**Kick-off: earth-leakage sensor for our relay**

Switchboard builders who feed drives, chargers and inverters must catch smooth DC leakage as well as AC, and our relay has no sensor for it. We need a toroidal residual current sensor: a closed ring round all live conductors, with its electronics. The relay trips a separate breaker. Plan for 10,000 a year.

- **Cables:** four insulated conductors, each 13 mm across, 230/400 V, 125 A. Clear window at least 50 mm. The breaker may let 6 kA through for 40 ms.
- **Leakage:** AC, pulsating and smooth DC, 0 to 1 kHz. The relay's thresholds run from 0.03 to 3 A; sensitivity is set on the unit.
- **Relay lead:** six-pole plug, 2.5 mm pitch: +12 V, -12 V, ground, signal, signal return, test. The relay supplies 3 W. The lead may be pulled with 30 N.
- **Function test:** by one finger, 5 N at most, or by the relay.
- **Mounting:** IEC 60715 rail 35 x 7.5 with 1 mm lips, ring facing along or across it, or M5 screws on a panel. A flat screwdriver takes it off the rail.
- **Handling:** a brief 100 N push across the rail, 100 mm above it; a hand leaning on the electronics with 100 N.
- **Service:** the electronics are exchanged without drawing the cables out.
- **Size:** at most 145 wide, 90 deep and 170 mm high; 0.8 kg.
- **Surroundings:** closed switchboard, IP20, overvoltage category III, pollution degree 2, 8 kV impulse. Creepage from window to windings at least 8 mm.
- **Cost:** aim for 45 euros ex works, tooling included.

We have a toolroom, press shop, moulding hall, winding room and assembly lines. Regular suppliers cover castings, extrusions, turned parts, springs, magnetics, film and foam, circuit boards and cable sets.

**Design reasoning**

**What the brief comes down to**

Four 13 mm cables bundle to 2.41 x 13 = 31 mm. I make the window 60 mm, about twice that, so that no cable need lie against the bore and load one side of the cores. The smallest signal is 30 mA among cables carrying 125 A. The worst handling load is the push across the rail: 100 N x 100 mm / 35.3 mm puts about 280 N on the rail catch.

**1. Two cores, because one can't cover 0 to 1 kHz**

A Hall sensor in a 1 mm core gap would see µ0 x 0.03 A / 1 mm = 38 µT at 30 mA, about as much as the earth's field. It loses. A closed core driven into saturation both ways (a fluxgate) reads smooth DC, but only at its own slow rhythm. So a second core with a passive winding takes the AC.

- Both cores are nanocrystalline ribbon, 4 x 11.5 mm at a mean radius of 43.5 mm.
- The AC winding has 1000 turns of 0.25 mm wire: 1 mA per ampere.
- The DC winding has 200 turns of 0.5 mm, driven to 60 mA. That is 12 ampere-turns, four times the highest threshold. With 8.2 V drive, 1.2 T and 37 mm² of iron it runs at 8.2 / (4 x 1.2 x 200 x 37e-6) = about 230 Hz.
- A test winding of 160 turns links both cores, so one test exercises both channels.

**2. Coils one behind the other**

Nested coils would add about 12 mm all round. The product would then be about 177 mm high, over the 170 allowed. Side by side along the axis, the stack is 40.8 mm deep. With 2.6 mm of squeezed foam and a 2 mm wall at each end, the ring is 50 mm deep and 110.4 mm across.

**3. Shields that aren't a shorted turn**

Unequal flux from the cables, above all at 6 kA, must not reach the cores. Each coil sits in two drawn halves of DC01 steel, 0.5 mm thick. The outer seam is closed with foil tape; at the bore the halves stay 1 mm apart, or they would short the core like a turn. One half weighs 28 x 0.5 x 273 mm³ x 7.85 g/cm³ = 30 g. Steel of 1 mm would add 120 g to a 700 g allowance and break the 0.8 kg limit. Plain steel instead of a nickel alloy serves the cost aim.

**4. An unbroken tube through the window**

A cast metal housing would close a turn round the cores. A plastic ring split at mid-depth would leave a joint in the bore with a path of 2 mm of wall and 4 mm of air, short of the 8 mm asked. So the housing is one PC-ABS V0 moulding whose bore tube runs the whole depth. The only joint is at the back, where the cover's collar laps the tube. The path is 2 mm over the tube's end plus 8 mm along the lap.

**5. Electronics on top, in a module that slides off**

The module is 73.6 x 44 x 29.6 mm.

- Beside the ring, with the controls on top, the width is at least 110 + 44 = 154 mm, over 145.
- In front of or behind it, with the controls still on top, the depth is 50 + 44 = 94 mm, over 90.
- A ring-shaped board inside the housing can't be exchanged with the cables in place.

On top, the module slides backward on a 34.6 mm wide tab, held by four claws and a sprung catch. Its six pins enter a socket in the housing's dock in the same movement, over the last 6 mm. By then the front claws are fully on the tab and the dock is 16 mm into the module. No loose lead crosses the joint.

**6. A foot with two crossed recesses**

A turntable foot would need another tool and another joint in the load path. Instead the foot has two recesses at right angles, each with fixed hooks on one side and a sliding latch on the other. Both latches are the same piece.

- The recess is 35.3 mm wide. Hooks reach 1.5 mm behind the lip and the latch 1.2 mm.
- A 10° wedge on the latch takes up the lip's play. Its tangent is 0.18, so friction above that keeps a load from driving the latch back.
- The latch moves 2.2 mm, which takes its nose from 15.7 to 17.9 mm from the middle, clear of the recess edge at 17.65.
- It is PA6-GF30, for stiffness under 280 N.
- Three open slots, 6.4 mm wide, take M5 screws.

**7. Controls under one cover**

Range dial, test button and lamp stand in a row at the front; the relay plug enters from above behind them. The dial turns a bought three-position switch in 90° steps between two stops in the cover. Dial, button and light pipe are held in by their flanges or foot, with 0.5 mm end play for tolerances. Four ribs in the cover hold the board down against a pull on the lead.

**Making it at 10,000 a year**

- Housing: injection moulded, pulled along the ring's axis, with four slides; 0.6° draft.
- Back cover, latch, trough, trough lid, dial, button, light pipe: two-plate moulds.
- Module base and cover: moulds with four slides for the vents and snaps.
- Shields: drawn and punched. Insulating cups: thermoformed PET. Foam: steel-rule die.
- Both coils use the same trough, lid, cups and shields, which saves a second set of tools.
- Bought: solder pins, foil strap, board connectors, six-pole header, range switch, test switch and crimped coil harness. Springs, cores and the two FR4 boards come from their trades.

**Putting it together**

1. Lay core and foam in each trough, glue the lid on and wind.
2. Add film cups, foam and shields; tape the seams.
3. Bind both coils with the test winding. Add the strap, solder the harness and tape it down.
4. Put the latches with their springs into the foot from below and slide them outward until they snap.
5. Stick a foam ring on each end of the coils and put them in the ring, with the front coil's lug in its fork.
6. Plug the harness into the link board, push the board into the dock and snap the back cover on.
7. Lay the main board in the module base and set zero on a reference sensor. Add dial, button and light pipe, and snap the cover on.
8. Slide the module on and check zero and gain.

**Check against the brief**

- Window: met, 60 mm at the back, its narrowest place, for 50 mm asked.
- Size: met, 131 x 80 x 153 mm with latches drawn out and button raised, within 145 x 90 x 170 mm.
- Mass: met, 700 g at most against 800 g: cores about 150 g, shields 120 g, copper 60 g, plastics 260 g, boards and the rest under 100 g.
- Creepage: met, at least 10 mm; pollution degree 2 at 400 V asks 8 mm at most, even for reinforced insulation. 8 kV impulse: to be tested; this covers overvoltage category III, which asks 4 kV at 230/400 V.
- IP20: met. No opening left is wider than 4 mm, and 12.5 mm is the limit; the header fills the relay port.
- Rail, both ways, M5 screws and screwdriver release: met. The 1.5 mm lips of deeper rails don't enter.
- Relay plug: met, six poles at 2.5 mm.
- Exchange with cables in place: met. Whether a new module's zero fits the old coils: to be tested.
- Sensitivity set on the unit: met, three positions of the dial.
- Finger test: met, 3.5 N of the 5 N allowed. Test by the relay: to be tested.
- Thresholds, 0 to 1 kHz and 6 kA: to be tested. Beyond about 12 A of smooth DC the fluxgate no longer balances, and a watch circuit must hold the output at full scale.
- Supply: to be tested; the allowance is 2.5 W of the 3 W.
- 30 N on the lead: to be tested.
- 100 N leaning on the module: to be tested. At its free end it puts about 50 N on two claws.
- 100 N across the rail: to be tested. I estimate 0.7 mm of movement at the latch and under 0.1 mm of lasting set.
- Cost: not costed; parts, labour and tooling must be priced against the 45 euros before release. Shared coil parts, one latch, plain steel shields and the single foot serve it.

Weak spots still open: where cables pull on the ring for good, the foot must be screwed down. Even then a 100 N push may sway the ring by an estimated 5 to 8 mm. Along the rail only friction holds the foot, so a steady pull that way needs an end stop. The buyer has yet to say whether screws, end stop and sway suit him; if the sway doesn't, the foot's web and gusset must be made thicker.

design.py (build123d, millimetres) builds the pieces and their assembly, and ends with product, the parts list, where each made piece names the folder of its shop programs. Its other words: bodies: what moves as one, the first standing still; joins: how the copies of a body hold; joints: a tree, each at 0 in the pose drawn; holds_by: the pair that keeps a setting, or hand, or load; stops: copies that meet at the end of a range; followers: pushed along until they touch; springs: their two ends; order: each copy with the way it comes from, and how far; show: about six seconds of the product at work; stands: false if it is held, hung or bolted down; mounted: what a wall, door or bench holds; in_place: wound, tied or threaded where it sits; yearly: how many are made in a year; spec: the ratings, loads, sizes and flows of such a product; tools: tool points with their payload; harnesses: wires and cables with their ends, holds and runs, cut to length. Part 1 of 2:

FILE: design.py
"""Type B toroidal residual current sensor with a 60 mm window, for a 35 mm rail or a panel."""
from math import radians, tan

from build123d import *

DRAFT, WALL, PLAY, BARB = 0.6, 2, 0.2, 0.7

# Ring
AXIS_Z, RING_D, WINDOW_D, DEPTH, RIM_WALL, EDGE_R = 60, 110.4, 60, 50, 2.4, 1.8
RING_R, BACK = RING_D / 2, DEPTH / 2
ROOM_R, TUBE_R = RING_R - RIM_WALL, WINDOW_D / 2 + WALL
HOOK_ANGLES = (131, 236, 336)
HOOK_W, HOOK_T, GROOVE_W, GROOVE_DEEP = 3.3, 2, 3.8, 1.2
BRIDGE_Y, BRIDGE_L = 6, 7
SLIT_OFF, SLIT_Y, SLIT_L, SLIT_W = 10, 13, 5, 1
RIB_ANGLES, RIB_T = (112, 160, 210, 260, 315, 15), 1  # centre the coils
PLATE_X, PLATE = -42, (16.4, 9.4)  # frame of the direction mark

# Pedestal, and the tab on which the module slides
PEDESTAL_Y, PEDESTAL_X, PEDESTAL_Z, KNEE_Z = -10, 47.2, 121.2, 96
TAB_X, TAB_W, TAB_T, TAB_LIP = 8, 34.6, 1.8, 2.8
TOWER_X, GROOVE_Z, CLAW_Y, CLAW_L = 29, 118, 10, 7
NOTCH_X, PRY_W = (4.6, 22.2), 6  # under the module's front wall; a screwdriver in the first lifts its catch
TONGUE_Y, TONGUE = -17.6, (8, 12.5)  # catch in the module's floor
DOCK_Y, DOCK_W, DOCK_H = 0, 21.2, 10  # holds the link socket, enters the module's back and stops it
ROOF_HOOKS = ((TAB_X, PEDESTAL_Z + DOCK_H), (38, PEDESTAL_Z))  # the back cover also hooks into dock and pedestal

# Foot for the IEC 60715 rail 35 x 7.5 with lips of 1, along or across the ring
FOOT_X0, FOOT_X1, FOOT_Y, FOOT_H, UPRIGHT_X = -14, 67, -42, 6.9, 23.5
RAIL_X, RAIL_Y, RAIL_W, RAIL_FLOOR, RAIL_LIP, RAIL_REACH = 27, -6.5, 35.3, 4.3, 1, 1.5
MID_HOOK, HOOK_SLOT, PAD_RELIEF = 20, 1.1, 1  # the rail is located between a middle hook and the ends of a latch's guides
RAIL_HALF, WEDGE = RAIL_W / 2, tan(radians(10))  # hooks and latches bear on the lips with this slope
PAD_L = {-90: RAIL_Y - FOOT_Y, 0: FOOT_X1 - RAIL_X, 90: BACK - RAIL_Y, 180: RAIL_X - FOOT_X0}  # from the middle to each edge
RAIL_HOOKS = ((-90, -1), (90, 1), (180, -1), (0, 1))  # way and side of each fixed hook
WEB_Y, GUSSET_X, GUSSET_TOP = -3, 45, (-11, 30)
SCREW_SLOTS = ((-6.3, -35.3, -90), (59.3, -34, 0), (59.3, 19.5, 90))  # M5: x, y, way out
SLOT_W, SEAT_W, SEAT_Z = 6.4, 12.4, 3.4

# Rail latch, measured outward from the middle of the foot
LATCH_WAYS = (-90, 0)
LATCH_END, LATCH_W, LATCH_T, KEEL_W, CATCH_Z, STROKE = 46.5, 18, 1.4, 13, 3, 2.2
HOOD_END, CHANNEL_W, GUIDE_W = 42.5, 10.4, 21  # the guides leave the crossing rail room to move into its hooks
NOSE_X, WEDGE_X, WING_W, WING_T, LEDGE_END, HEAD_X = 15.7, 16.9, 15.6, 1.2, 27, 37  # narrow wings bear on thick-walled ledges
ENTRY = HEAD_X - LEDGE_END - 0.3  # so far inward, the latch goes in from below
SPRING_X, SPRING_D, SPRING_WIRE, SPRING_L, SPRING_Z = 19.5, 3.2, 0.5, 10, 2.65
POST_X, POST_L, POST_Z, BARB_ROOT = SPRING_X + SPRING_L, 2, 1.8, 41.5  # the post is spring seat and both stops

# Coils, from the core outward
CORE_R, CORE_BUILD, CORE_H, CORE_PLAY = 43.5, 4, 11.5, 0.5
TROUGH_WALL, TROUGH_H, LID_T, CUSHION_T = 1.5, 16, 1.6, 2
WINDING_T, WINDING_PLAY, FILM_T, SHIELD_T, SHIELD_GAP, SHIELD_LIP, TEST_T = 0.55, 0.15, 0.3, 0.5, 1, 1.2, 0.4
PAD_W, STACK_PAD_T, COIL_PAD_T, COIL_PAD_GAP = 5, 4, 1, 0.65  # the foam is squeezed by a third
TROUGH_W = CORE_BUILD + 2 * (CORE_PLAY + TROUGH_WALL)
WINDING_W, WINDING_H = TROUGH_W + 2 * WINDING_T, TROUGH_H + 2 * WINDING_T
CUP_W, CUP_H = WINDING_W + 2 * (FILM_T + WINDING_PLAY), WINDING_H + 2 * FILM_T
SHIELD_W, SHIELD_H = CUP_W + 2 * SHIELD_T + PLAY, CUP_H + 2 * (SHIELD_T + COIL_PAD_GAP)
TROUGH_R, CUP_R, SHIELD_R, LIP_R = 0.8, 1.6, 2.6, 1  # corners
TROUGH_RIM, CORE_Z = TROUGH_H / 2 - LID_T, TROUGH_WALL - TROUGH_H / 2
LUG_ANGLE, LUG_R, LUG_W, LUG_T, NOTCH_W = 48, 54.5, 7, 2.4, 8
NOTCH_Z = TROUGH_RIM + 0.8  # the wire ends pass over the lug
PIN_R, PIN_PITCH, PIN_D, PIN_L = 52, 3.4, 1, 6
COIL_Y, SHIELD_OUT = SHIELD_H / 2, CORE_R + SHIELD_W / 2
STACK_PAD_Y = (SHIELD_H + TEST_T + BACK - WALL) / 2

# Coil harness, soldered and taped to the outside of the coils
WRAP_R, WRAP_GAP = SHIELD_OUT + TEST_T, 17  # the test winding's outer tape, and its gap for lugs and strap
STRAP_ANGLE, STRAP_L, STRAP_W, STRAP_T, FOLD_H = LUG_ANGLE - 7.5, 32, 3, 0.1, 4
TAPE_ANGLE, TAPE_Y, SPLICE_ANGLE, SPLICE_Y = LUG_ANGLE + 14, 9, LUG_ANGLE + 24, 0
DC_JOINT_Y, TURN_Y = SHIELD_H - 1.5, 17  # the branches turn into the tape well short of the back cover
BREAKOUTS = (8, LUG_ANGLE, PIN_R + 2), (DC_JOINT_Y, LUG_ANGLE + 7, PIN_R + 6)  # y, angle and radius at which the AC and the DC pair part
SLACK_L, SLACK_Y, SLACK_R = 50, -4.5, 58  # the slack lies in front of the link board, clear of the back cover's rib and hooks
FORK_GAP, FORK_T, FORK_H = LUG_W + 1, 1.2, 4

# Module, measured from the middle of its underside
MODULE_X, MODULE_L, MODULE_W, MODULE_H, MODULE_R, SHELL, SEAM_Z = 10, 73.6, 44, 29.6, 2, 1.5, 10.3
VENT_PITCH, VENT_W, LOW_VENT, HIGH_VENT = 2.54, 1.1, (3.3, 8.8), (15.2, 27.6)
LOOP_X, LOOP_W, LOOP_Z, EYE_W, EYE_Z = 23.3, 10, 5, 4.2, (7.6, 13.8)
VENT_X, MARK_X = LOOP_X - 9 * VENT_PITCH, LOOP_X - 15 * VENT_PITCH
CONTROL_Y, DIAL_X, BUTTON_X, LAMP_X = -14, 10.3, 21.3, 30.2
DIAL_D, BUTTON_D, LENS_D, DIAL_STEP = 6.8, 4.6, 4, 90
PORT_AT, PORT = (2.6, 13.2), (16, 12)
CEILING = MODULE_H - SHELL

# Boards and the parts on them
BOARD, BOARD_T, BOARD_Z = (69, 40), 1.6, 14.7
BOARD_TOP = BOARD_Z + BOARD_T
POSTS, POST_D, POST_PIN = ((-29, -15), (-29, 15), (19, 15), (19, -4)), 3.6, 1.8
LINK_Z, LINK_BOARD, LINK_ROW, LINK_PITCH = 3.2, (16.4, 13.4), 4.6, 2.54  # the pins' height over the pedestal; the socket's row lies above the board's middle
SOCKET_H, LINK_PIN, POLES = 8.5, 0.64, 6
COIL_POLES, COIL_PITCH, COIL_ROW = 7, 1.5, -3.5  # JST ZH header for the coil harness, under the socket
TAIL_AT, LINK_BEND, LINK_POST = (TAB_X - MODULE_X, -5.5), 1.5, 7.5  # the angled header's tails in the main board
HEADER, HEADER_PITCH = (17.6, 11.8, 11.6), 2.5
RANGE_W, RANGE_H, RANGE_PINS, ROTOR_D, ROTOR_SLOT = 9.8, 5, (7.62, 2.54), 5, (3.1, 1.05, 1.7)
BLADE = [size - 0.15 for size in ROTOR_SLOT]
TACT_H, TACT_TRAVEL, PLUNGER_D = 9.5, 0.25, 3.5
END_PLAY = 0.5  # over dial, button and light pipe, for the tolerances of board, switches and cover
FLANGE_T, DIAL_LUG, PIPE_FOOT = 1.1, (2.4, 6), (5.6, 2.8)  # the lug's width and radius; the foot's diameter and height
PEG_X, PEG_D, SKIRT_H = 2.25, 1, 2.5  # pegs locate the light pipe, a skirt the button
DIAL_FLANGE_Z = CEILING - END_PLAY - FLANGE_T

ON = (Align.CENTER, Align.CENTER, Align.MIN)
BACK_FACE = Plane.XZ.offset(-BACK)
RING = Pos(0, 0, AXIS_Z) * Rot(-90, 0, 0)  # z runs back along the ring's axis
MODULE = Pos(MODULE_X, 0, PEDESTAL_Z)
LINK = Pos(TAB_X, DOCK_Y + SOCKET_H + BOARD_T, PEDESTAL_Z + LINK_Z - LINK_ROW) * Rot(90, 0, 0)  # upright, the socket forward
ON_FOOT = {way: Location((RAIL_X, RAIL_Y, 0), (0, 0, way)) for way in PAD_L}
LATCH_PLACES = [ON_FOOT[way] for way in LATCH_WAYS]
PIN_PLACES = [Pos(PIN_R, s * PIN_PITCH / 2, TROUGH_RIM - LUG_T) for s in (-1, 1)]
LOOP_PLACES = [Location((LOOP_X, -MODULE_W / 2, 0)), Location((LOOP_X, MODULE_W / 2, 0), (0, 0, 180)),
               Location((-MODULE_L / 2, 0, 0), (0, 0, -90))]  # y runs into the wall


def block(x0, x1, y0, y1, z0, z1, mode=Mode.ADD):
    """A box between its faces, at each of the current locations."""
    with Locations(((x0 + x1) / 2, (y0 + y1) / 2, (z0 + z1) / 2)):
        return Box(abs(x1 - x0), abs(y1 - y0), abs(z1 - z0), mode=mode)


def lean(length):
    return length * tan(radians(DRAFT))


def drafted(plane, u, v, depth, taper=DRAFT):
    """A prism on that plane, between u and v at its root, that narrows by the taper."""
    with BuildPart() as prism:
        with BuildSketch(plane):
            with Locations((sum(u) / 2, sum(v) / 2)):
                Rectangle(abs(u[1] - u[0]), abs(v[1] - v[0]))
        extrude(amount=abs(depth), dir=plane.z_dir * depth, taper=taper)
    return prism.part


def row(pitch, poles=POLES):
    return [(n - (poles - 1) / 2) * pitch for n in range(poles)]


def on_rim(angle):
    """The place on the back of the rim at that angle: x points outward, y back."""
    return Pos(0, BACK, AXIS_Z) * Rot(0, -angle, 0) * Pos(RING_R, 0, 0)


ROOF_PLACES = [Pos(x, BACK, z) * Rot(0, -90, 0) for x, z in ROOF_HOOKS]
HOOK_PLACES = [*map(on_rim, HOOK_ANGLES), *ROOF_PLACES]


def pedestal_outline(inset=0):
    left, right = TAB_X - TAB_W / 2 + TAB_LIP, TAB_X + TAB_W / 2 - TAB_LIP
    with BuildSketch() as outline:
        Polygon((left, KNEE_Z - 12), (PEDESTAL_X - 8, KNEE_Z - 12), (PEDESTAL_X, KNEE_Z), (PEDESTAL_X, PEDESTAL_Z), (TOWER_X, PEDESTAL_Z),
                (TOWER_X, GROOVE_Z), (right, GROOVE_Z), (right, PEDESTAL_Z), (left, PEDESTAL_Z), align=None)
        if inset:
            offset(amount=-inset, kind=Kind.INTERSECTION)
    return outline.sketch


def ring_room_outline(inset=0):
    with BuildSketch() as outline:
        with Locations((0, AXIS_Z)):
            Circle(ROOM_R - inset)
        with Locations((0, FOOT_H + inset)):
            Rectangle(UPRIGHT_X - WALL - inset, 12, align=Align.MIN)
    return outline.sketch


def housing_room():
    """The hollow of ring, pedestal and dock, open to the back, with the grooves for the cover's hooks."""
    dock, socket = DOCK_W / 2 - WALL, POLES * LINK_PITCH / 2 + 0.1
    with BuildPart() as room:
        with BuildSketch(BACK_FACE):
            add(ring_room_outline())
        extrude(amount=DEPTH - WALL, taper=DRAFT)
        with BuildSketch(BACK_FACE):
            add(pedestal_outline(WALL))
        extrude(amount=BACK - PEDESTAL_Y - WALL, taper=DRAFT)
        with Locations((TAB_X, 0, PEDESTAL_Z)):  # the link board stands against a step, its socket in a window
            add(drafted(BACK_FACE, (-dock, dock), (0, DOCK_H - WALL), BACK - DOCK_Y - WALL))
            add(drafted(BACK_FACE, (-dock, dock), (-2 * WALL, WALL), BACK - DOCK_Y - SOCKET_H))
            add(drafted(Plane.XZ.offset(-DOCK_Y), (-socket, socket), (LINK_Z - 1.35, LINK_Z + 1.35), -WALL - 1, -DRAFT))
        with Locations(*HOOK_PLACES):
            add(drafted(Plane.XZ, (-4, 0.1 - GROOVE_DEEP), (-GROOVE_W / 2, GROOVE_W / 2), BACK - BRIDGE_Y + 4))
        with Locations(*map(on_rim, HOOK_ANGLES)):
            add(drafted(Plane.XZ, (-4, 0.3), (-GROOVE_W / 2 - 0.1, GROOVE_W / 2 + 0.1), BACK - BRIDGE_Y - BRIDGE_L))
    return room.part


def rim_slits():
    """The slits beside the upper hook; one runs in from above, one from the left."""
    upper, lower = (on_rim(HOOK_ANGLES[0] + s * SLIT_OFF).position for s in (-1, 1))
    return [drafted(Plane((at.X, SLIT_Y, at.Z), x_dir=(0, 1, 0), z_dir=way).offset(-1), (-SLIT_L / 2, SLIT_L / 2), (-SLIT_W / 2, SLIT_W / 2), 5)
            for at, way in ((upper, (0, 0, -1)), (lower, (1, 0, 0)))]


def screw_seat(x, y, way):
    """An open slot for a panel screw, with the recess for its head."""
    with BuildPart() as seat:
        for width, z0, z1 in ((SLOT_W, -1, SEAT_Z), (SEAT_W, SEAT_Z, FOOT_H + 1)):
            with BuildSketch(Location((x, y, 0), (0, 0, way)) * Location((0, 0, z0), (0, DRAFT, 0))):
                Circle(width / 2)
                Polygon((0, -width / 2), (10, -width / 2 - lean(12)), (10, width / 2 + lean(12)), (0, width / 2), align=None)
            extrude(amount=z1 - z0 + 0.1)
    return seat.part


def rail_hook(way, side, span):
    return ON_FOOT[way] * drafted(Plane.XY.offset(RAIL_FLOOR + 0.5), span, (side * (RAIL_HALF - RAIL_REACH), side * (RAIL_HALF + 2.5)), -RAIL_FLOOR - 0.5)


def lip_slot(way, side):
    """The slot for the rail's lip over a corner hook, and on over the middle hook that faces a latch; its mouth opens so that the lip can tilt in."""
    start, mouth = -MID_HOOK / 2 if way in LATCH_WAYS else RAIL_HALF + PAD_RELIEF, RAIL_REACH + 0.1
    root, tip, top, low = side * RAIL_HALF, side * (RAIL_HALF - mouth), RAIL_FLOOR + 0.05, RAIL_FLOOR - HOOK_SLOT
    with BuildPart() as slot:
        with BuildSketch(Plane.YZ.offset(start - 0.1)):
            Polygon((root, top), (tip, top), (tip, low - mouth * WEDGE), (root, low), align=None)
        extrude(amount=PAD_L[way] - start + 0.1, dir=(1, 0, 0), taper=-DRAFT)
    return ON_FOOT[way] * slot.part


def latch_guide(way, side):
    """One wall of a latch's guide; its inner end leads the rail's lip in."""
    with BuildPart() as guide:
        add(drafted(Plane.XY.offset(RAIL_FLOOR + 0.5), (RAIL_HALF - 1, PAD_L[way] + 0.1), (side * (KEEL_W / 2 + PLAY), side * GUIDE_W / 2), -RAIL_FLOOR - 0.5))
        split(bisect_by=Plane((RAIL_HALF, 0, RAIL_FLOOR), z_dir=(1, 0, WEDGE)))
    return ON_FOOT[way] * guide.part


def foot():
    track, head, facing = WING_W / 2 + 0.15, LATCH_W / 2 + PLAY, [(way, s) for way, s in RAIL_HOOKS if way in LATCH_WAYS]
    with BuildPart() as part:
        block(FOOT_X0, FOOT_X1, FOOT_Y, BACK, 0, FOOT_H + 1)
        for way, s in facing:  # two crossed recesses for the rail
            add(ON_FOOT[way] * drafted(Plane.XY, (-LATCH_END, LATCH_END), (s * (RAIL_HALF + PLAY), -s * (RAIL_HALF + PAD_RELIEF)), RAIL_FLOOR), mode=Mode.SUBTRACT)
        add([rail_hook(way, s, (RAIL_HALF + PAD_RELIEF + 0.1, PAD_L[way] + 0.1)) for way, s in RAIL_HOOKS])
        add([rail_hook(way, s, (-MID_HOOK / 2, MID_HOOK / 2)) for way, s in facing])
        add([latch_guide(way, s) for way in LATCH_WAYS for s in (-1, 1)])
        block(FOOT_X0, FOOT_X1, FOOT_Y, BACK, 0, FOOT_H + 1, Mode.INTERSECT)
        add([lip_slot(*hook) for hook in RAIL_HOOKS], mode=Mode.SUBTRACT)
        for way in LATCH_WAYS:  # hood, track, room for the head, and post of each latch
            with Locations(ON_FOOT[way]):
                add(drafted(Plane.YZ.offset(PAD_L[way]), (-LATCH_W / 2, LATCH_W / 2), (CATCH_Z, FOOT_H + 1), HOOD_END - PAD_L[way]))
                add(drafted(Plane.YZ.offset(RAIL_HALF), (-track, track), (CATCH_Z - WING_T - 0.03, CATCH_Z + 0.1), LEDGE_END - RAIL_HALF, -DRAFT), mode=Mode.SUBTRACT)
                add(drafted(Plane.YZ.offset(LEDGE_END), (-head, head), (-1, CATCH_Z + PLAY + 0.03), LATCH_END - LEDGE_END, -DRAFT), mode=Mode.SUBTRACT)
                add(drafted(Plane.YZ.offset(HOOD_END), (-CHANNEL_W / 2, CHANNEL_W / 2), (0, CATCH_Z + 1), PAD_L[way] - HOOD_END), mode=Mode.SUBTRACT)
                block(POST_X, POST_X + POST_L, -3, 3, CATCH_Z + PLAY, RAIL_FLOOR)
                block(POST_X, POST_X + POST_L, -SPRING_D / 2, SPRING_D / 2, POST_Z, RAIL_FLOOR)
        with BuildSketch(Plane.YZ.offset(RAIL_X)):  # the top falls away from the web by the draft
            Polygon((WEB_Y, FOOT_H), (WEB_Y - 60, FOOT_H - lean(60)), (WEB_Y, FOOT_H + 20), (WEB_Y + 60, FOOT_H - lean(60)), align=None)
        extrude(amount=LATCH_END, both=True, mode=Mode.SUBTRACT)
        with Locations((RAIL_X, RAIL_Y, 0)):  # pockets in the corner pads
            near, far, front, rear = RAIL_HALF + 1.8, RAIL_HALF + PAD_RELIEF + 1.6, WALL - PAD_L[-90], PAD_L[90] - WALL
            for u, v in (((-near, -near - 6), (-far, front)), ((far, far + 4.2), (-far, front)), ((far, far + 4.2), (near, rear)), ((-near, WALL - PAD_L[180]), (near, rear))):
                add(drafted(Plane.XY, u, v, RAIL_FLOOR), mode=Mode.SUBTRACT)
        with Locations((-10.8, -27.7, 0), (-1, -27.7, 0)):
            Cone(1.2, 1.1, RAIL_FLOOR, align=ON, mode=Mode.SUBTRACT)
        add([screw_seat(*slot) for slot in SCREW_SLOTS], mode=Mode.SUBTRACT)
        for width in (SEAT_W, SLOT_W):
            fillet(part.edges().sort_by_distance((SCREW_SLOTS[0][0] + width / 2, FOOT_Y, SEAT_Z + (width - 9) / 2))[0], 3)
    return part.part


def make_housing():
    rib_r = WRAP_R + 0.1
    with BuildPart() as housing:
        # ring on its upright
        with BuildSketch(BACK_FACE):
            with Locations((0, AXIS_Z)):
                Circle(RING_R)
        extrude(amount=DEPTH, taper=DRAFT)
        fillet(housing.edges().sort_by(Axis.Y)[0], EDGE_R)
        with BuildSketch(BACK_FACE):
            with Locations((FOOT_X0, RAIL_FLOOR + 0.3)):
                Rectangle(UPRIGHT_X - FOOT_X0 + lean(DEPTH), 12, align=Align.MIN)
        extrude(amount=DEPTH, taper=DRAFT)
        add(foot())
        # web across the foot, and the gusset in front of it
        with BuildSketch(Plane.XZ.offset(-WEB_Y)):
            Polygon((UPRIGHT_X - 1, FOOT_H - 1), (FOOT_X1, FOOT_H - 1), (GUSSET_X, 33.5), (UPRIGHT_X - 1, 20), align=None)
        extrude(amount=-WALL)
        with BuildPart():
            with BuildSketch(Plane.XZ.offset(-WEB_Y)):
                with Locations((GUSSET_X, FOOT_H - 1)):
                    Rectangle(WALL + 0.4, GUSSET_TOP[1] - FOOT_H + 1, align=(Align.CENTER, Align.MIN))
            extrude(amount=WEB_Y - FOOT_Y, taper=DRAFT)
            with BuildSketch(Plane.YZ.offset(GUSSET_X)):
                Polygon((FOOT_Y, FOOT_H - 1), GUSSET_TOP, (FOOT_Y, GUSSET_TOP[1]), align=None)
            extrude(amount=WALL, both=True, mode=Mode.SUBTRACT)
        # behind the web the draft runs the other way
        with BuildSketch(Plane.XZ.offset(-WEB_Y - WALL)):
            with Locations((0, AXIS_Z)):
                Circle(RING_R + 0.3)
            with Locations((UPRIGHT_X - 3, FOOT_H - 1)):
                Rectangle(GUSSET_X - UPRIGHT_X + 6, 30, align=Align.MIN, mode=Mode.INTERSECT)
                Rectangle(3.8, 8, align=Align.MIN)
        extrude(amount=BACK - WEB_Y - WALL, dir=(0, 1, 0), taper=DRAFT)
        # a wall behind the gusset ties the ring to the rear screw
        add(drafted(Plane.XZ.offset(-WEB_Y - WALL), (GUSSET_X - WALL / 2 - PLAY, GUSSET_X + WALL / 2 + PLAY), (FOOT_H - 1, GUSSET_TOP[1] + 1), WEB_Y + WALL - BACK))
        # pedestal with its tab and dock
        with BuildSketch(BACK_FACE):
            add(pedestal_outline())
        extrude(amount=BACK - PEDESTAL_Y, taper=DRAFT)
        with BuildPart():
            add(drafted(BACK_FACE, (TAB_X - TAB_W / 2, TAB_X + TAB_W / 2), (PEDESTAL_Z - TAB_T, PEDESTAL_Z + 1), BACK + MODULE_W / 2))
            split(bisect_by=Plane.XY.offset(PEDESTAL_Z), keep=Keep.BOTTOM)
        add(drafted(Plane.XY.offset(PEDESTAL_Z), (TAB_X - DOCK_W / 2, TAB_X + DOCK_W / 2), (DOCK_Y, BACK + 1), DOCK_H))
        split(bisect_by=BACK_FACE)
        add(housing_room(), mode=Mode.SUBTRACT)
        # tube round the window
        with Locations(RING):
            Cone(TUBE_R + lean(DEPTH) + 0.1, TUBE_R, DEPTH)
            Cone(WINDOW_D / 2 + lean(DEPTH) + 0.05, WINDOW_D / 2, DEPTH, mode=Mode.SUBTRACT)
        fillet(housing.edges(Select.LAST).filter_by(GeomType.CIRCLE).sort_by(Axis.Y)[0], 1.2)
        # ribs round the coils
        with BuildSketch(Plane(RING).offset(WALL - BACK)):
            for angle in RIB_ANGLES:
                with Locations(Rot(0, 0, -angle) * Pos(rib_r, 0)):
                    Rectangle(ROOM_R + 1 - rib_r, RIB_T + 2 * lean(DEPTH), align=(Align.MIN, Align.CENTER))
        extrude(amount=DEPTH - 2 * WALL, taper=DRAFT)
        # a fork takes the front coil's lug, so that the coils can't turn and pull on their harness
        for s in (-1, 1):
            add(drafted(Plane(in_ring(PEDESTAL_Y + WALL)), (ROOM_R - PLAY, LUG_R + 1), (s * FORK_GAP / 2, s * (FORK_GAP / 2 + FORK_T)), FORK_H))
        # windows for the cover's upper hooks and for the module's catch
        with Locations(*ROOF_PLACES):
            block(-WALL, 1, BRIDGE_Y - BACK - 4, BRIDGE_Y - BACK, -GROOVE_W / 2, GROOVE_W / 2, Mode.SUBTRACT)
        with Locations((NOTCH_X[0], TONGUE_Y - PLAY + 2, PEDESTAL_Z)):
            Box(TONGUE[0] + 1, 4, 6, mode=Mode.SUBTRACT)
        # grooves up to the hooks' bridges, and two slits beside the upper one
        with Locations(*map(on_rim, HOOK_ANGLES)):
            add(drafted(Plane.XZ.offset(DEPTH), (-GROOVE_DEEP - lean(DEPTH), 1), (-GROOVE_W / 2 - 0.1, GROOVE_W / 2 + 0.1), -BACK - BRIDGE_Y), mode=Mode.SUBTRACT)
        add(rim_slits(), mode=Mode.SUBTRACT)
        with BuildSketch(Plane.XZ.offset(BACK)):
            with Locations((PLATE_X, AXIS_Z)):
                RectangleRounded(*PLATE, 1.6)
                RectangleRounded(PLATE[0] - 1.6, PLATE[1] - 1.6, 0.8, mode=Mode.SUBTRACT)
        extrude(amount=0.3)
    return housing.part


def cover_hook():
    catch, face = BRIDGE_Y - BACK - PLAY, -GROOVE_DEEP - PLAY
    with BuildPart() as hook:
        add(drafted(Plane.XZ, (face - HOOK_T - 0.3, face + BARB + PLAY), (-HOOK_W / 2, HOOK_W / 2), 3.4 - catch))
        with BuildSketch():
            Polygon((face - PLAY, 0), (face, catch), (0, catch), (0, 0), align=None)
            Polygon((face + BARB + PLAY, catch - 0.2), (face - 0.3, catch - 3.4), (0, catch - 3.4), align=None)
        extrude(amount=HOOK_W, both=True, mode=Mode.SUBTRACT)
    return hook.part


def make_back_cover():
    with BuildPart() as cover:
        with BuildSketch(BACK_FACE):
            add(ring_room_outline(PLAY))
            add(pedestal_outline(WALL + PLAY))
            with Locations((TAB_X, PEDESTAL_Z)):
                Rectangle(DOCK_W - 2 * (WALL + PLAY), 2 * (DOCK_H - WALL - PLAY))
        extrude(amount=WALL)
        # a rib backs the link board as the module is plugged on
        add(drafted(BACK_FACE.offset(WALL), (TAB_X - 6, TAB_X + 6), (PEDESTAL_Z, PEDESTAL_Z + SHELL), BACK - WALL - LINK.position.Y - PLAY))
        # a collar laps the window's tube and lengthens the creepage path
        with BuildSketch(BACK_FACE.offset(WALL)):
            with Locations((0, AXIS_Z)):
                Circle(TUBE_R + 1.8)
        extrude(amount=6, taper=1)
        with BuildSketch(BACK_FACE.offset(WALL + 6)):
            with Locations((0, AXIS_Z)):
                Circle(TUBE_R + PLAY + 0.1)
        extrude(amount=WALL + 6, dir=(0, 1, 0), taper=1, mode=Mode.SUBTRACT)
        with Locations(*HOOK_PLACES):
            add(cover_hook())
    return cover.part


def make_rail_latch():
    low, pocket, barb, wall_x = 0.1, SPRING_D / 2 + PLAY, POST_X + POST_L, SPRING_X - 1.5
    tip_z, heel_z = (RAIL_FLOOR - RAIL_LIP + (x - WEDGE_X) * WEDGE for x in (NOSE_X, wall_x))
    with BuildPart() as latch:
        block(NOSE_X, LATCH_END, -KEEL_W / 2, KEEL_W / 2, low, CATCH_Z)
        block(HEAD_X, LATCH_END, -LATCH_W / 2, LATCH_W / 2, CATCH_Z - LATCH_T, CATCH_Z)
        fillet(latch.edges().filter_by(Axis.Z).group_by(Axis.X)[-1].group_by(Axis.Z)[-1], 1)
        block(NOSE_X, LEDGE_END, -WING_W / 2, WING_W / 2, CATCH_Z - WING_T, CATCH_Z)
        with BuildSketch(Plane.XZ):  # the spring drives this wedge under the rail's lip
            Polygon((NOSE_X, CATCH_Z), (wall_x, CATCH_Z), (wall_x, heel_z), (NOSE_X, tip_z), align=None)
        extrude(amount=KEEL_W / 2, both=True)
        with BuildSketch(Plane.XZ):  # lead-in for the lip
            Polygon((NOSE_X, 0), (wall_x + 0.2, 0), (NOSE_X + 1.4, 0.6), (NOSE_X, tip_z - 0.5), align=None)
        extrude(amount=LATCH_W, both=True, mode=Mode.SUBTRACT)
        block(HOOD_END + 0.3, HOOD_END + 2.1, -5, 5, 0, CATCH_Z, Mode.SUBTRACT)  # for a screwdriver of 4 to 6 mm
        # walled pocket for the spring, and a tongue whose barb snaps behind the post
        block(wall_x, POST_X - STROKE, -KEEL_W / 2, KEEL_W / 2, CATCH_Z, RAIL_FLOOR - 0.3)
        block(SPRING_X, barb, -pocket, pocket, SPRING_Z - SPRING_D / 2, RAIL_FLOOR, Mode.SUBTRACT)
        block(barb - 1, BARB_ROOT, -2.6, 2.6, 0, CATCH_Z, Mode.SUBTRACT)
        with BuildSketch(Plane.XZ):
            Polygon((barb, low), (BARB_ROOT, low), (BARB_ROOT, POST_Z - 0.5), (barb + 3, POST_Z - 0.5), (barb + 0.6, POST_Z + BARB), (barb, POST_Z + BARB), align=None)
        extrude(amount=SPRING_D / 2, both=True)
    return latch.part


def make_latch_spring():
    with BuildPart() as spring:
        Cylinder(SPRING_D / 2, SPRING_L, align=ON)
        Cylinder(SPRING_D / 2 - SPRING_WIRE, SPRING_L, align=ON, mode=Mode.SUBTRACT)
    return spring.part


def coil_shell(outside, inside, middle=CORE_R):
    """A hollow ring round the core; outside and inside are width, height and corner of its section."""
    with BuildPart() as shell:
        with BuildSketch(Plane.XZ):
            with Locations((middle, 0)):
                RectangleRounded(*outside)
                RectangleRounded(*inside, mode=Mode.SUBTRACT)
        revolve(axis=Axis.Z)
    return shell.part


def lug_notch(bottom, more=0):
    block(CORE_R + TROUGH_W / 2 - TROUGH_R, LUG_R, -NOTCH_W / 2 - more, NOTCH_W / 2 + more, bottom, NOTCH_Z + more, Mode.SUBTRACT)


def flat_ring(width, height):
    with BuildPart() as ring:
        Cylinder(CORE_R + width / 2, height, align=ON)
        Cylinder(CORE_R - width / 2, height, align=ON, mode=Mode.SUBTRACT)
    return ring.part


def make_core():
    return flat_ring(CORE_BUILD, CORE_H)


def make_core_cushion():
    return flat_ring(CORE_BUILD - 1, CUSHION_T)


def make_trough():
    out, room, tilt = TROUGH_W / 2, TROUGH_W / 2 - TROUGH_WALL, lean(TROUGH_H)
    half = [(out - tilt, -TROUGH_H / 2), (out, TROUGH_RIM), (room, TROUGH_RIM), (room - tilt, CORE_Z)]
    with BuildPart() as trough:
        with BuildSketch(Plane.XZ) as section:
            Polygon(*[(CORE_R + r, z) for r, z in half], *[(CORE_R - r, z) for r, z in half[::-1]], align=None)
            fillet(section.vertices().group_by(Axis.Y)[0], TROUGH_R)
        revolve(axis=Axis.Z)
        block(CORE_R + room + 0.3, LUG_R, -LUG_W / 2, LUG_W / 2, TROUGH_RIM - LUG_T, TROUGH_RIM)
        with Locations(*PIN_PLACES):
            add(make_winding_pin(), mode=Mode.SUBTRACT)
    return trough.part


def make_trough_lid():
    out, step = TROUGH_W / 2, TROUGH_W / 2 - TROUGH_WALL - 0.15
    half = [(step - 0.7, TROUGH_RIM), (step - 0.7, TROUGH_RIM - 0.8), (step, TROUGH_RIM - 0.8), (step, TROUGH_RIM), (out, TROUGH_RIM), (out, TROUGH_H / 2)]
    with BuildPart() as lid:
        with BuildSketch(Plane.XZ) as section:
            Polygon(*[(CORE_R + r, z) for r, z in half], *[(CORE_R - r, z) for r, z in half[::-1]], align=None)
            fillet(section.vertices().group_by(Axis.Y)[-1], TROUGH_R)
        revolve(axis=Axis.Z)
    return lid.part


def make_winding_pin():
    with BuildPart() as pin:
        Cylinder(PIN_D / 2, PIN_L, align=ON)
        with Locations((0, 0, LUG_T / 2)):
            Cylinder(PIN_D / 2 + 0.3, 0.6)  # a collar keys it in the lug
    return pin.part


def make_winding():  # the room that the turns fill, without the two ends that are soldered to the pins
    with BuildPart() as winding:
        add(coil_shell((WINDING_W, WINDING_H, TROUGH_R + WINDING_T), (TROUGH_W, TROUGH_H, TROUGH_R)))
        lug_notch(TROUGH_RIM - LUG_T - PLAY)
    return winding.part


def make_test_winding():  # binds both shielded coils together; its turns part at the lugs
    width, height = SHIELD_W + SHIELD_LIP + 0.1, 2 * SHIELD_H
    with BuildPart() as winding:
        add(coil_shell((width + 2 * TEST_T, height + 2 * TEST_T, SHIELD_R + TEST_T), (width, height, SHIELD_R), SHIELD_OUT - width / 2))
        block(CORE_R, LUG_R, -WRAP_GAP / 2, WRAP_GAP / 2, -COIL_Y - NOTCH_Z, COIL_Y + NOTCH_Z, Mode.SUBTRACT)
    return winding.part


def make_insulating_cup():
    with BuildPart() as cup:
        add(coil_shell((CUP_W, CUP_H, CUP_R), (CUP_W - 2 * FILM_T, CUP_H - 2 * FILM_T, CUP_R - FILM_T)))
        split(bisect_by=Plane.XY.offset(PLAY / 2))
        lug_notch(0)
    return cup.part


def make_shield_half():  # a pair is taped together at the outer rim; the inner rim stops short, so that it is no shorted turn
    half, top, rim, corner = (SHIELD_W - SHIELD_T) / 2, (SHIELD_H - SHIELD_T) / 2, (SHIELD_GAP + SHIELD_T) / 2, SHIELD_R - SHIELD_T / 2
    with BuildPart() as shield:
        with BuildSketch(Plane.XZ):
            with BuildLine():
                FilletPolyline((CORE_R - SHIELD_W / 2 - SHIELD_LIP, rim), (CORE_R - half, rim), (CORE_R - half, top), (CORE_R + half, top), (CORE_R + half, PLAY / 2),
                               radius=(LIP_R + SHIELD_T / 2, corner, corner))
            trace(line_width=SHIELD_T)
        revolve(axis=Axis.Z)
        lug_notch(0, PLAY)  # the cup's film stands in front of the punched edge
    return shield.part


def make_shield_strap():  # foil tape across all four halves; the drain wire is soldered to its upright fold, clear of the film cups
    with BuildPart() as strap:
        block(0, STRAP_T, -STRAP_W / 2, STRAP_W / 2, -STRAP_L / 2, STRAP_L / 2)
        block(0, FOLD_H, -STRAP_W / 2, STRAP_W / 2, -STRAP_T, STRAP_T)
    return strap.part


def make_coil_pad():  # squeezed between cup and shield
    return flat_ring(PAD_W, COIL_PAD_T)


def make_stack_pad():  # squeezed before and behind the coils
    return flat_ring(PAD_W, STACK_PAD_T)


def module_room(mouth, floor):
    """The hollow of base or cover, between those heights."""
    with BuildPart() as room:
        with BuildSketch(Plane.XY.offset(mouth)):
            RectangleRounded(MODULE_L - 2 * SHELL, MODULE_W - 2 * SHELL, MODULE_R - 1)
        extrude(amount=abs(floor - mouth), dir=(0, 0, floor - mouth), taper=DRAFT)
        fillet(room.faces().sort_by_distance((0, 0, floor))[0].edges(), 0.4)
    return room.part


def vents(along, across, span):
    """Slots through the long and the short walls, by their numbers in the pitch."""
    with BuildPart() as slots:
        for plane, half, places in ((Plane.XZ, MODULE_W / 2, [VENT_X + n * VENT_PITCH for n in along]), (Plane.YZ, MODULE_L / 2, [n * VENT_PITCH for n in across])):
            with BuildSketch(plane.offset(half - 0.9), plane.offset(0.9 - half)):
                with Locations(*[(u, sum(span) / 2) for u in places]):
                    SlotOverall(span[1] - span[0], VENT_W, rotation=90)
            extrude(amount=1, both=True)
    return slots.part


def base_barb(back):
    with BuildPart() as barb:
        add(drafted(Plane.XY.offset(EYE_Z[0] + PLAY), (PLAY - EYE_W / 2, EYE_W / 2 - PLAY), (back - BARB, back + 1.3), EYE_Z[1] - EYE_Z[0] - 2 * PLAY))
        with BuildSketch(Plane.YZ):
            Polygon((0, SEAM_Z - 3), (back + 0.1, EYE_Z[1]), (0, EYE_Z[1]), align=None)
        extrude(amount=EYE_W, both=True, mode=Mode.SUBTRACT)
    return barb.part


def claw_inset(y):
    """How far the claw at y closes in on the drafted tab, which it clears by 0.15."""
    return lean(BACK - y - CLAW_L / 2) - 0.15


def make_module_base():
    tab, back, tip = TAB_X - MODULE_X, SHELL + 0.15, SHELL + 1.1 - MODULE_W / 2
    with BuildPart() as base:
        with BuildSketch():
            RectangleRounded(MODULE_L, MODULE_W, MODULE_R)
        extrude(amount=SEAM_Z)
        fillet(base.edges().group_by(Axis.Z)[0], 0.8)
        add(module_room(SEAM_Z, SHELL), mode=Mode.SUBTRACT)
        add(vents([*range(-13, -6), *range(-5, 7), 12, 13], [*range(-7, -2), *range(3, 8)], LOW_VENT), mode=Mode.SUBTRACT)
        block(MARK_X - 0.6, MARK_X + 0.6, -MODULE_W / 2, 0.4 - MODULE_W / 2, 0, LOW_VENT[1] + 0.4, Mode.SUBTRACT)
        # a recess and a barb for each of the cover's loops
        with Locations(*LOOP_PLACES):
            add(drafted(Plane.XY.offset(SHELL), (-LOOP_W / 2 - 1.4, LOOP_W / 2 + 1.4), (1, back + 1.4), SEAM_Z - SHELL))
            block(-LOOP_W / 2 - PLAY, LOOP_W / 2 + PLAY, 0, back, LOOP_Z - PLAY, SEAM_Z, Mode.SUBTRACT)
            block(-EYE_W / 2 + PLAY, EYE_W / 2 - PLAY, 0, 0.5, 0, LOOP_Z, Mode.SUBTRACT)
            block(-0.5, 0.5, 0, 0.9, 1.2, LOOP_Z - 0.8, Mode.SUBTRACT)
            add(base_barb(back))
        # four claws under windows grip the pedestal's tab
        for s in (-1, 1):
            for y in (-CLAW_Y, CLAW_Y):
                slim = claw_inset(y)
                with Locations((tab + s * (TAB_W / 2 - slim), y, 0)):
                    block(0, s * SHELL, -CLAW_L / 2, CLAW_L / 2, slim - TAB_T - 1.2, 0)
                    block(-s * 1.8, 0, -CLAW_L / 2, CLAW_L / 2, slim - TAB_T - 1.2, slim - TAB_T)
                    block(-s * 2, 0, -CLAW_L / 2 - PLAY, CLAW_L / 2 + PLAY, 0, SHELL, Mode.SUBTRACT)
        with Locations(*[(x - MODULE_X, -MODULE_W / 2, 0) for x in NOTCH_X]):
            block(-PRY_W / 2, PRY_W / 2, 0, SHELL + PLAY, 0, BARB, Mode.SUBTRACT)
        # a tongue in the floor catches in the tab; its tip is bevelled for the screwdriver
        with Locations((NOTCH_X[0] - MODULE_X, tip, 0)):
            block(-TONGUE[0] / 2 - 1, TONGUE[0] / 2 + 1, -1, TONGUE[1], 0, SHELL + 0.5, Mode.SUBTRACT)
        with BuildSketch(Plane.YZ.offset(NOTCH_X[0] - MODULE_X)):
            Polygon((tip, SHELL), (tip, BARB), (tip + 1, 0), (TONGUE_Y, 0), (TONGUE_Y, -BARB), (TONGUE_Y + 0.8, -BARB), (TONGUE_Y + 3.3, 0),
                    (tip + TONGUE[1], 0), (tip + TONGUE[1], SHELL), align=None)
        extrude(amount=TONGUE[0] / 2, both=True)
        # the bay for the dock, a cradle that holds the link header in line with it, and posts for the board
        block(tab - DOCK_W / 2 - PLAY, tab + DOCK_W / 2 + PLAY, DOCK_Y - PLAY, MODULE_W / 2, 0, SEAM_Z, Mode.SUBTRACT)
        with Locations((tab, TAIL_AT[1] + LINK_BEND + LINK_PITCH / 2, SHELL)):
            for more, mode in ((2.3, Mode.ADD), (0.3, Mode.SUBTRACT)):
                Box(POLES * LINK_PITCH + more, LINK_PITCH + more, LINK_Z - SHELL - 0.5, align=ON, mode=mode)
        with Locations(*[(x, y, SHELL) for x, y in POSTS]):
            Cone(POST_D / 2 + 0.15, POST_D / 2, BOARD_Z - SHELL, align=ON)
            Cylinder(POST_PIN / 2, BOARD_TOP - 0.3 - SHELL, align=ON)
    return base.part


def make_module_cover():
    with BuildPart() as cover:
        with BuildSketch(Plane.XY.offset(SEAM_Z)):
            RectangleRounded(MODULE_L, MODULE_W, MODULE_R)
        extrude(amount=MODULE_H - SEAM_Z)
        fillet(cover.edges().group_by(Axis.Z)[-1], 1.2)
        chamfer(cover.edges().group_by(Axis.Z)[0], 0.25)
        for place in LOOP_PLACES:
            with BuildSketch(Plane(place * Plane.XZ.location)) as loop:
                with Locations((0, LOOP_Z)):
                    Rectangle(LOOP_W, SEAM_Z + 0.5 - LOOP_Z, align=(Align.CENTER, Align.MIN))
                fillet(loop.vertices().group_by(Axis.Y)[0], 0.8)
            extrude(amount=-WALL)
        add(module_room(LOOP_Z, CEILING), mode=Mode.SUBTRACT)
        with Locations(*LOOP_PLACES):
            block(-EYE_W / 2, EYE_W / 2, 0, WALL, *EYE_Z, Mode.SUBTRACT)
            block(-EYE_W / 2, EYE_W / 2, 0, 0.5, EYE_Z[1], MODULE_H, Mode.SUBTRACT)
        add(vents([5, 6, 12, 13], [-4, -3, *range(3, 8)], HIGH_VENT), mode=Mode.SUBTRACT)
        block(MARK_X - 0.6, MARK_X + 0.6, -MODULE_W / 2, 0.4 - MODULE_W / 2, 19.6, MODULE_H, Mode.SUBTRACT)
        # the button's collar, the light pipe's sleeve, the dial's end stops, and ribs that hold the board down
        collar, sleeve = (CEILING - BOARD_TOP - END_PLAY - below for below in (TACT_H + FLANGE_T, PIPE_FOOT[1]))
        with Locations((BUTTON_X, CONTROL_Y, CEILING - collar)):
            Cylinder(BUTTON_D / 2 + 1.4, collar, align=ON)
        with Locations((LAMP_X, CONTROL_Y, CEILING - sleeve)):
            Cone(LENS_D / 2 + 1.3, LENS_D / 2 + 1.3 + lean(sleeve), sleeve, align=ON)
            Cone(LENS_D / 2 + PLAY + lean(sleeve), LENS_D / 2 + PLAY, sleeve, align=ON, mode=Mode.SUBTRACT)
        with Locations((DIAL_X, CONTROL_Y - DIAL_LUG[0] / 2, CEILING)):
            for s in (-1, 1):
                block(s * (DIAL_D / 2 + 1.3), s * (DIAL_LUG[1] + 0.4), -WALL, 0, -END_PLAY - FLANGE_T, 0)
        with Locations(*[(x, y, BOARD_TOP) for x, y in POSTS]):
            add(drafted(Plane.XY.offset(CEILING - BOARD_TOP), (-2.2, 2.2), (-0.6, 0.6), BOARD_TOP - CEILING))
        for x, d in ((DIAL_X, DIAL_D + 2 * PLAY), (BUTTON_X, BUTTON_D + 2 * PLAY), (LAMP_X, LENS_D + 2 * PLAY)):
            with Locations((x, CONTROL_Y, MODULE_H)):
                Hole(d / 2, 4)
        with Locations((*PORT_AT, MODULE_H)):
            Box(*PORT, 2 * SHELL, mode=Mode.SUBTRACT)
        with Locations((DIAL_X, CONTROL_Y, MODULE_H)):
            with PolarLocations(DIAL_D / 2 + 1.9, 3, 90 - DIAL_STEP, 2 * DIAL_STEP, endpoint=True):
                Box(1.8, 0.6, 0.6, mode=Mode.SUBTRACT)  # ticks of the three ranges
    return cover.part


def make_dial():
    foot_z = BOARD_TOP + RANGE_H + 0.5
    with BuildPart() as dial:
        with Locations((0, 0, DIAL_FLANGE_Z)):
            Cylinder(DIAL_D / 2, MODULE_H - DIAL_FLANGE_Z, align=ON)
            chamfer(dial.edges().sort_by(Axis.Z)[-1], 0.3)
            Cylinder(DIAL_D / 2 + 1, FLANGE_T, align=ON)  # flange, with the lug that meets the end stops
            block(-DIAL_LUG[0] / 2, DIAL_LUG[0] / 2, 0, DIAL_LUG[1], 0, FLANGE_T)
        with Locations((0, 0, foot_z)):  # stem and blade
            Cone(1.7, 1.8, DIAL_FLANGE_Z - foot_z, align=ON)
            block(-BLADE[0] / 2, BLADE[0] / 2, -BLADE[1] / 2, BLADE[1] / 2, -BLADE[2], 0)
        block(-0.5, 0.5, -2.2, DIAL_D / 2, MODULE_H - 1, MODULE_H, Mode.SUBTRACT)  # the slot's open end is the pointer
    return dial.part


def make_test_button():
    foot_z = BOARD_TOP + TACT_H
    with BuildPart() as button:
        with Locations((0, 0, foot_z)):
            Cone(BUTTON_D / 2, BUTTON_D / 2 - 0.06, MODULE_H + 1.7 - foot_z, align=ON)
            fillet(button.edges().sort_by(Axis.Z)[-1], 1.4)
            Cylinder(BUTTON_D / 2 + 1.1, FLANGE_T, align=ON)  # flange
            Cone(1.1, 1, 3.6, align=ON, mode=Mode.SUBTRACT)
        with Locations((0, 0, foot_z - SKIRT_H)):  # skirt round the switch's plunger
            Cone(2.9, 2.95, SKIRT_H, align=ON)
            Cone(PLUNGER_D / 2 + 0.15, PLUNGER_D / 2 + 0.1, SKIRT_H, align=ON, mode=Mode.SUBTRACT)
    return button.part


def make_light_pipe():  # its foot is pegged to the board, over the LED
    top, foot_r, foot_z = MODULE_H + 1.1, PIPE_FOOT[0] / 2, BOARD_TOP + PIPE_FOOT[1]
    with BuildPart() as pipe:
        with BuildSketch(Plane.XZ) as section:
            Polygon((0, BOARD_TOP + 1.6), (foot_r - 1.1, BOARD_TOP + 1.6), (foot_r - 1.05, BOARD_TOP), (foot_r, BOARD_TOP), (foot_r - 0.05, foot_z),
                    (LENS_D / 2 + lean(top - foot_z), foot_z), (LENS_D / 2, top), (0, top), align=None)
            fillet(section.vertices().group_by(Axis.Y)[-1].sort_by(Axis.X)[-1], 0.9)
        revolve(axis=Axis.Z)
        with Locations(*[(s * PEG_X, 0, BOARD_Z) for s in (-1, 1)]):
            Cone(PEG_D / 2 - 0.03, PEG_D / 2, BOARD_T, align=ON)
    return pipe.part


def range_pins():
    return [(s * RANGE_PINS[0] / 2, t * RANGE_PINS[1] / 2) for s in (-1, 1) for t in (3, 1, -1, -3)]


def make_main_board():
    with BuildPart() as board:
        with BuildSketch():
            RectangleRounded(*BOARD, 1)
            for places, d in ((POSTS, POST_PIN + 2 * PLAY), ([(PORT_AT[0] + x, PORT_AT[1]) for x in row(HEADER_PITCH)], 1.1),
                              ([(TAIL_AT[0] + x, TAIL_AT[1]) for x in row(LINK_PITCH)], 1), ([(DIAL_X + x, CONTROL_Y + y) for x, y in range_pins()], 0.9),
                              ([(LAMP_X + s * PEG_X, CONTROL_Y) for s in (-1, 1)], PEG_D + 0.3)):
                with Locations(*places):
                    Circle(d / 2, mode=Mode.SUBTRACT)
        extrude(amount=BOARD_T)
    return board.part


def make_link_board():
    with BuildPart() as board:
        with BuildSketch():
            RectangleRounded(*LINK_BOARD, 1)
            for places, y, d in ((row(LINK_PITCH), LINK_ROW, 1), (row(COIL_PITCH, COIL_POLES), COIL_ROW, 0.75)):
                with Locations(*[(x, y) for x in places]):
                    Circle(d / 2, mode=Mode.SUBTRACT)
        extrude(amount=BOARD_T)
    return board.part


def make_link_socket():  # 2.54 mm pitch
    with BuildPart() as socket:
        Box(2.5, POLES * LINK_PITCH, SOCKET_H, align=ON)
        with Locations(*[(0, y, 0) for y in row(LINK_PITCH)]):
            block(-LINK_PIN / 2, LINK_PIN / 2, -LINK_PIN / 2, LINK_PIN / 2, 2, SOCKET_H, Mode.SUBTRACT)
            block(-0.125, 0.125, -0.3, 0.3, -3, 0)
    return socket.part


def make_link_header():  # hangs under the main board and points along the module's slide, 2.54 mm pitch
    drop, half = BOARD_Z - LINK_Z, LINK_PIN / 2
    with BuildPart() as header:
        with Locations((0, LINK_BEND + LINK_PITCH / 2, -drop)):
            Box(POLES * LINK_PITCH, LINK_PITCH, LINK_PITCH)
        with Locations(*[(x, 0, -drop) for x in row(LINK_PITCH)]):
            block(-half, half, -half, LINK_BEND + LINK_PITCH + LINK_POST, -half, half)
            block(-half, half, -half, half, 0, drop + 3)
    return header.part


def make_header_pins():
    with BuildPart() as pins:
        with Locations(*[(x, 0, -3) for x in row(HEADER_PITCH)]):
            Box(0.7, 0.7, 12, align=ON)
    return pins.part


def make_header_shroud():  # takes the relay lead's six-pole plug, 2.5 mm pitch
    with BuildPart() as shroud:
        Box(*HEADER, align=ON)
        with Locations((0, 0, 2.5)):
            Box(HEADER[0] - 2, HEADER[1] - 2, HEADER[2], align=ON, mode=Mode.SUBTRACT)
        add(make_header_pins(), mode=Mode.SUBTRACT)
    return shroud.part


def make_range_switch_body():
    with BuildPart() as body:
        Box(RANGE_W, RANGE_W, RANGE_H, align=ON)
        with Locations((0, 0, RANGE_H)):
            Hole(ROTOR_D / 2 + 0.05, 3)
        with Locations(*[(x, y, -3) for x, y in range_pins()]):
            Cylinder(0.3, 3, align=ON)
    return body.part


def make_range_switch_rotor():
    with BuildPart() as rotor:
        with Locations((0, 0, RANGE_H - 3)):
            Cylinder(ROTOR_D / 2, 3.5, align=ON)
        with Locations((0, 0, RANGE_H + 0.5 - ROTOR_SLOT[2])):
            Box(*ROTOR_SLOT, align=ON, mode=Mode.SUBTRACT)
    return rotor.part

def make_test_switch_body():
    with BuildPart() as body:
        Box(6, 6, 3.5, align=ON)
        with Locations((0, 0, 3.5)):
            Hole(1.85, 1.3)
        with GridLocations(7.5, 4.5, 2, 2):
            Box(1.5, 0.7, 0.3, align=ON)
    return body.part


def make_test_switch_plunger():
    with BuildPart() as plunger:
        with Locations((0, 0, 2.7)):
            Cylinder(PLUNGER_D / 2, TACT_H - 2.7, align=ON)
    return plunger.part


def in_ring(y, angle=LUG_ANGLE):
    return RING * Location((0, 0, y), (0, 0, -angle))


def in_module(x, y, z=0):
    return MODULE * Pos(x, y, z)


COILS = [in_ring(-COIL_Y), in_ring(COIL_Y)]  # AC in front, DC behind
HALVES = [coil * Rot(turn, 0, 0) for coil in COILS for turn in (0, 180)]
PINS = [coil * place for coil in COILS for place in PIN_PLACES]

if __name__ == "__main__":
    latch, core, cushion, trough, lid, pin = make_rail_latch(), make_core(), make_core_cushion(), make_trough(), make_trough_lid(), make_winding_pin()
    winding, cup, coil_pad, shield, pad, spring = make_winding(), make_insulating_cup(), make_coil_pad(), make_shield_half(), make_stack_pad(), make_latch_spring()
    assembly = Compound(children=[
        Location() * make_housing(),  # Housing-1
        Location() * make_back_cover(),  # Back cover-1
        *[place * latch for place in LATCH_PLACES],  # Rail latch
        *[place * Location((SPRING_X, 0, SPRING_Z), (0, 90, 0)) * spring for place in LATCH_PLACES],  # Latch spring
        *[coil * Pos(0, 0, CORE_Z) * core for coil in COILS],  # Core
        *[coil * Pos(0, 0, CORE_Z + CORE_H) * cushion for coil in COILS],  # Core cushion
        *[coil * trough for coil in COILS],  # Trough
        *[coil * lid for coil in COILS],  # Trough lid
        *[place * pin for place in PINS],  # Winding pin
        COILS[0] * winding,  # AC winding-1
        COILS[1] * winding,  # DC winding-1
        *[place * cup for place in HALVES],  # Insulating cup
        *[place * Pos(0, 0, (CUP_H + COIL_PAD_GAP - COIL_PAD_T) / 2) * coil_pad for place in HALVES],  # Coil pad
        *[place * shield for place in HALVES],  # Shield half
        in_ring(0) * make_test_winding(),  # Test winding-1
        in_ring(0, STRAP_ANGLE) * Pos(SHIELD_OUT, 0, 0) * make_shield_strap(),  # Shield strap-1
        *[in_ring(s * STACK_PAD_Y - STACK_PAD_T / 2) * pad for s in (-1, 1)],  # Stack pad
        LINK * make_link_board(),  # Link board-1
        LINK * Location((0, LINK_ROW, BOARD_T), (0, 0, 90)) * make_link_socket(),  # Link socket-1
        MODULE * make_module_base(),  # Module base-1
        MODULE * make_module_cover(),  # Module cover-1
        in_module(0, 0, BOARD_Z) * make_main_board(),  # Main board-1
        in_module(*TAIL_AT, BOARD_Z) * make_link_header(),  # Link header-1
        in_module(*PORT_AT, BOARD_TOP) * make_header_shroud(),  # Header shroud-1
        in_module(*PORT_AT, BOARD_TOP) * make_header_pins(),  # Header pins-1
        in_module(DIAL_X, CONTROL_Y, BOARD_TOP) * make_range_switch_body(),  # Range switch body-1
        in_module(DIAL_X, CONTROL_Y, BOARD_TOP) * make_range_switch_rotor(),  # Range switch rotor-1
        in_module(BUTTON_X, CONTROL_Y, BOARD_TOP) * make_test_switch_body(),  # Test switch body-1
        in_module(BUTTON_X, CONTROL_Y, BOARD_TOP) * make_test_switch_plunger(),  # Test switch plunger-1
        in_module(DIAL_X, CONTROL_Y) * make_dial(),  # Dial-1
        in_module(BUTTON_X, CONTROL_Y) * make_test_button(),  # Test button-1
        in_module(LAMP_X, CONTROL_Y) * make_light_pipe(),  # Light pipe-1
    ])

GREY, CASE = "#c8c8c6 plastic", "PC-ABS V0"
HEADER_NAME, RANGE_NAME = "shrouded pin header, 6 poles, 2.5 mm pitch, upright, 160 V 4 A", "rotary switch 10 x 10, 2 poles, 3 positions with detent, make before break, 24 V 0.1 A"
TACT_NAME = "tactile switch 6 x 6 x 9.5, surface mount, 3.5 N"
MADE = {"Housing": (CASE, GREY), "Back cover": (CASE, GREY), "Rail latch": ("PA6-GF30", GREY), "Latch spring": ("stainless spring steel 301", "stainless steel"),
        "Core": ("nanocrystalline iron ribbon", "steel"), "Core cushion": ("foam", "dark grey foam"),
        "Trough": ("PBT-GF30 V0", "black plastic"), "Trough lid": ("PBT-GF30 V0", "black plastic"),
        "AC winding": ("copper winding", "copper"), "DC winding": ("copper winding", "copper"), "Test winding": ("copper winding", "copper"),
        "Insulating cup": ("PET", "white plastic"), "Coil pad": ("foam", "dark grey foam"), "Shield half": ("steel DC01", "zinc steel"), "Stack pad": ("foam", "dark grey foam"),
        "Link board": ("FR4", "green"), "Main board": ("FR4", "green"), "Module base": (CASE, GREY), "Module cover": (CASE, GREY),
        "Dial": (CASE, "#424242 plastic"), "Test button": (CASE, "#dcdcda plastic"), "Light pipe": ("PC", "#424240 plastic")}
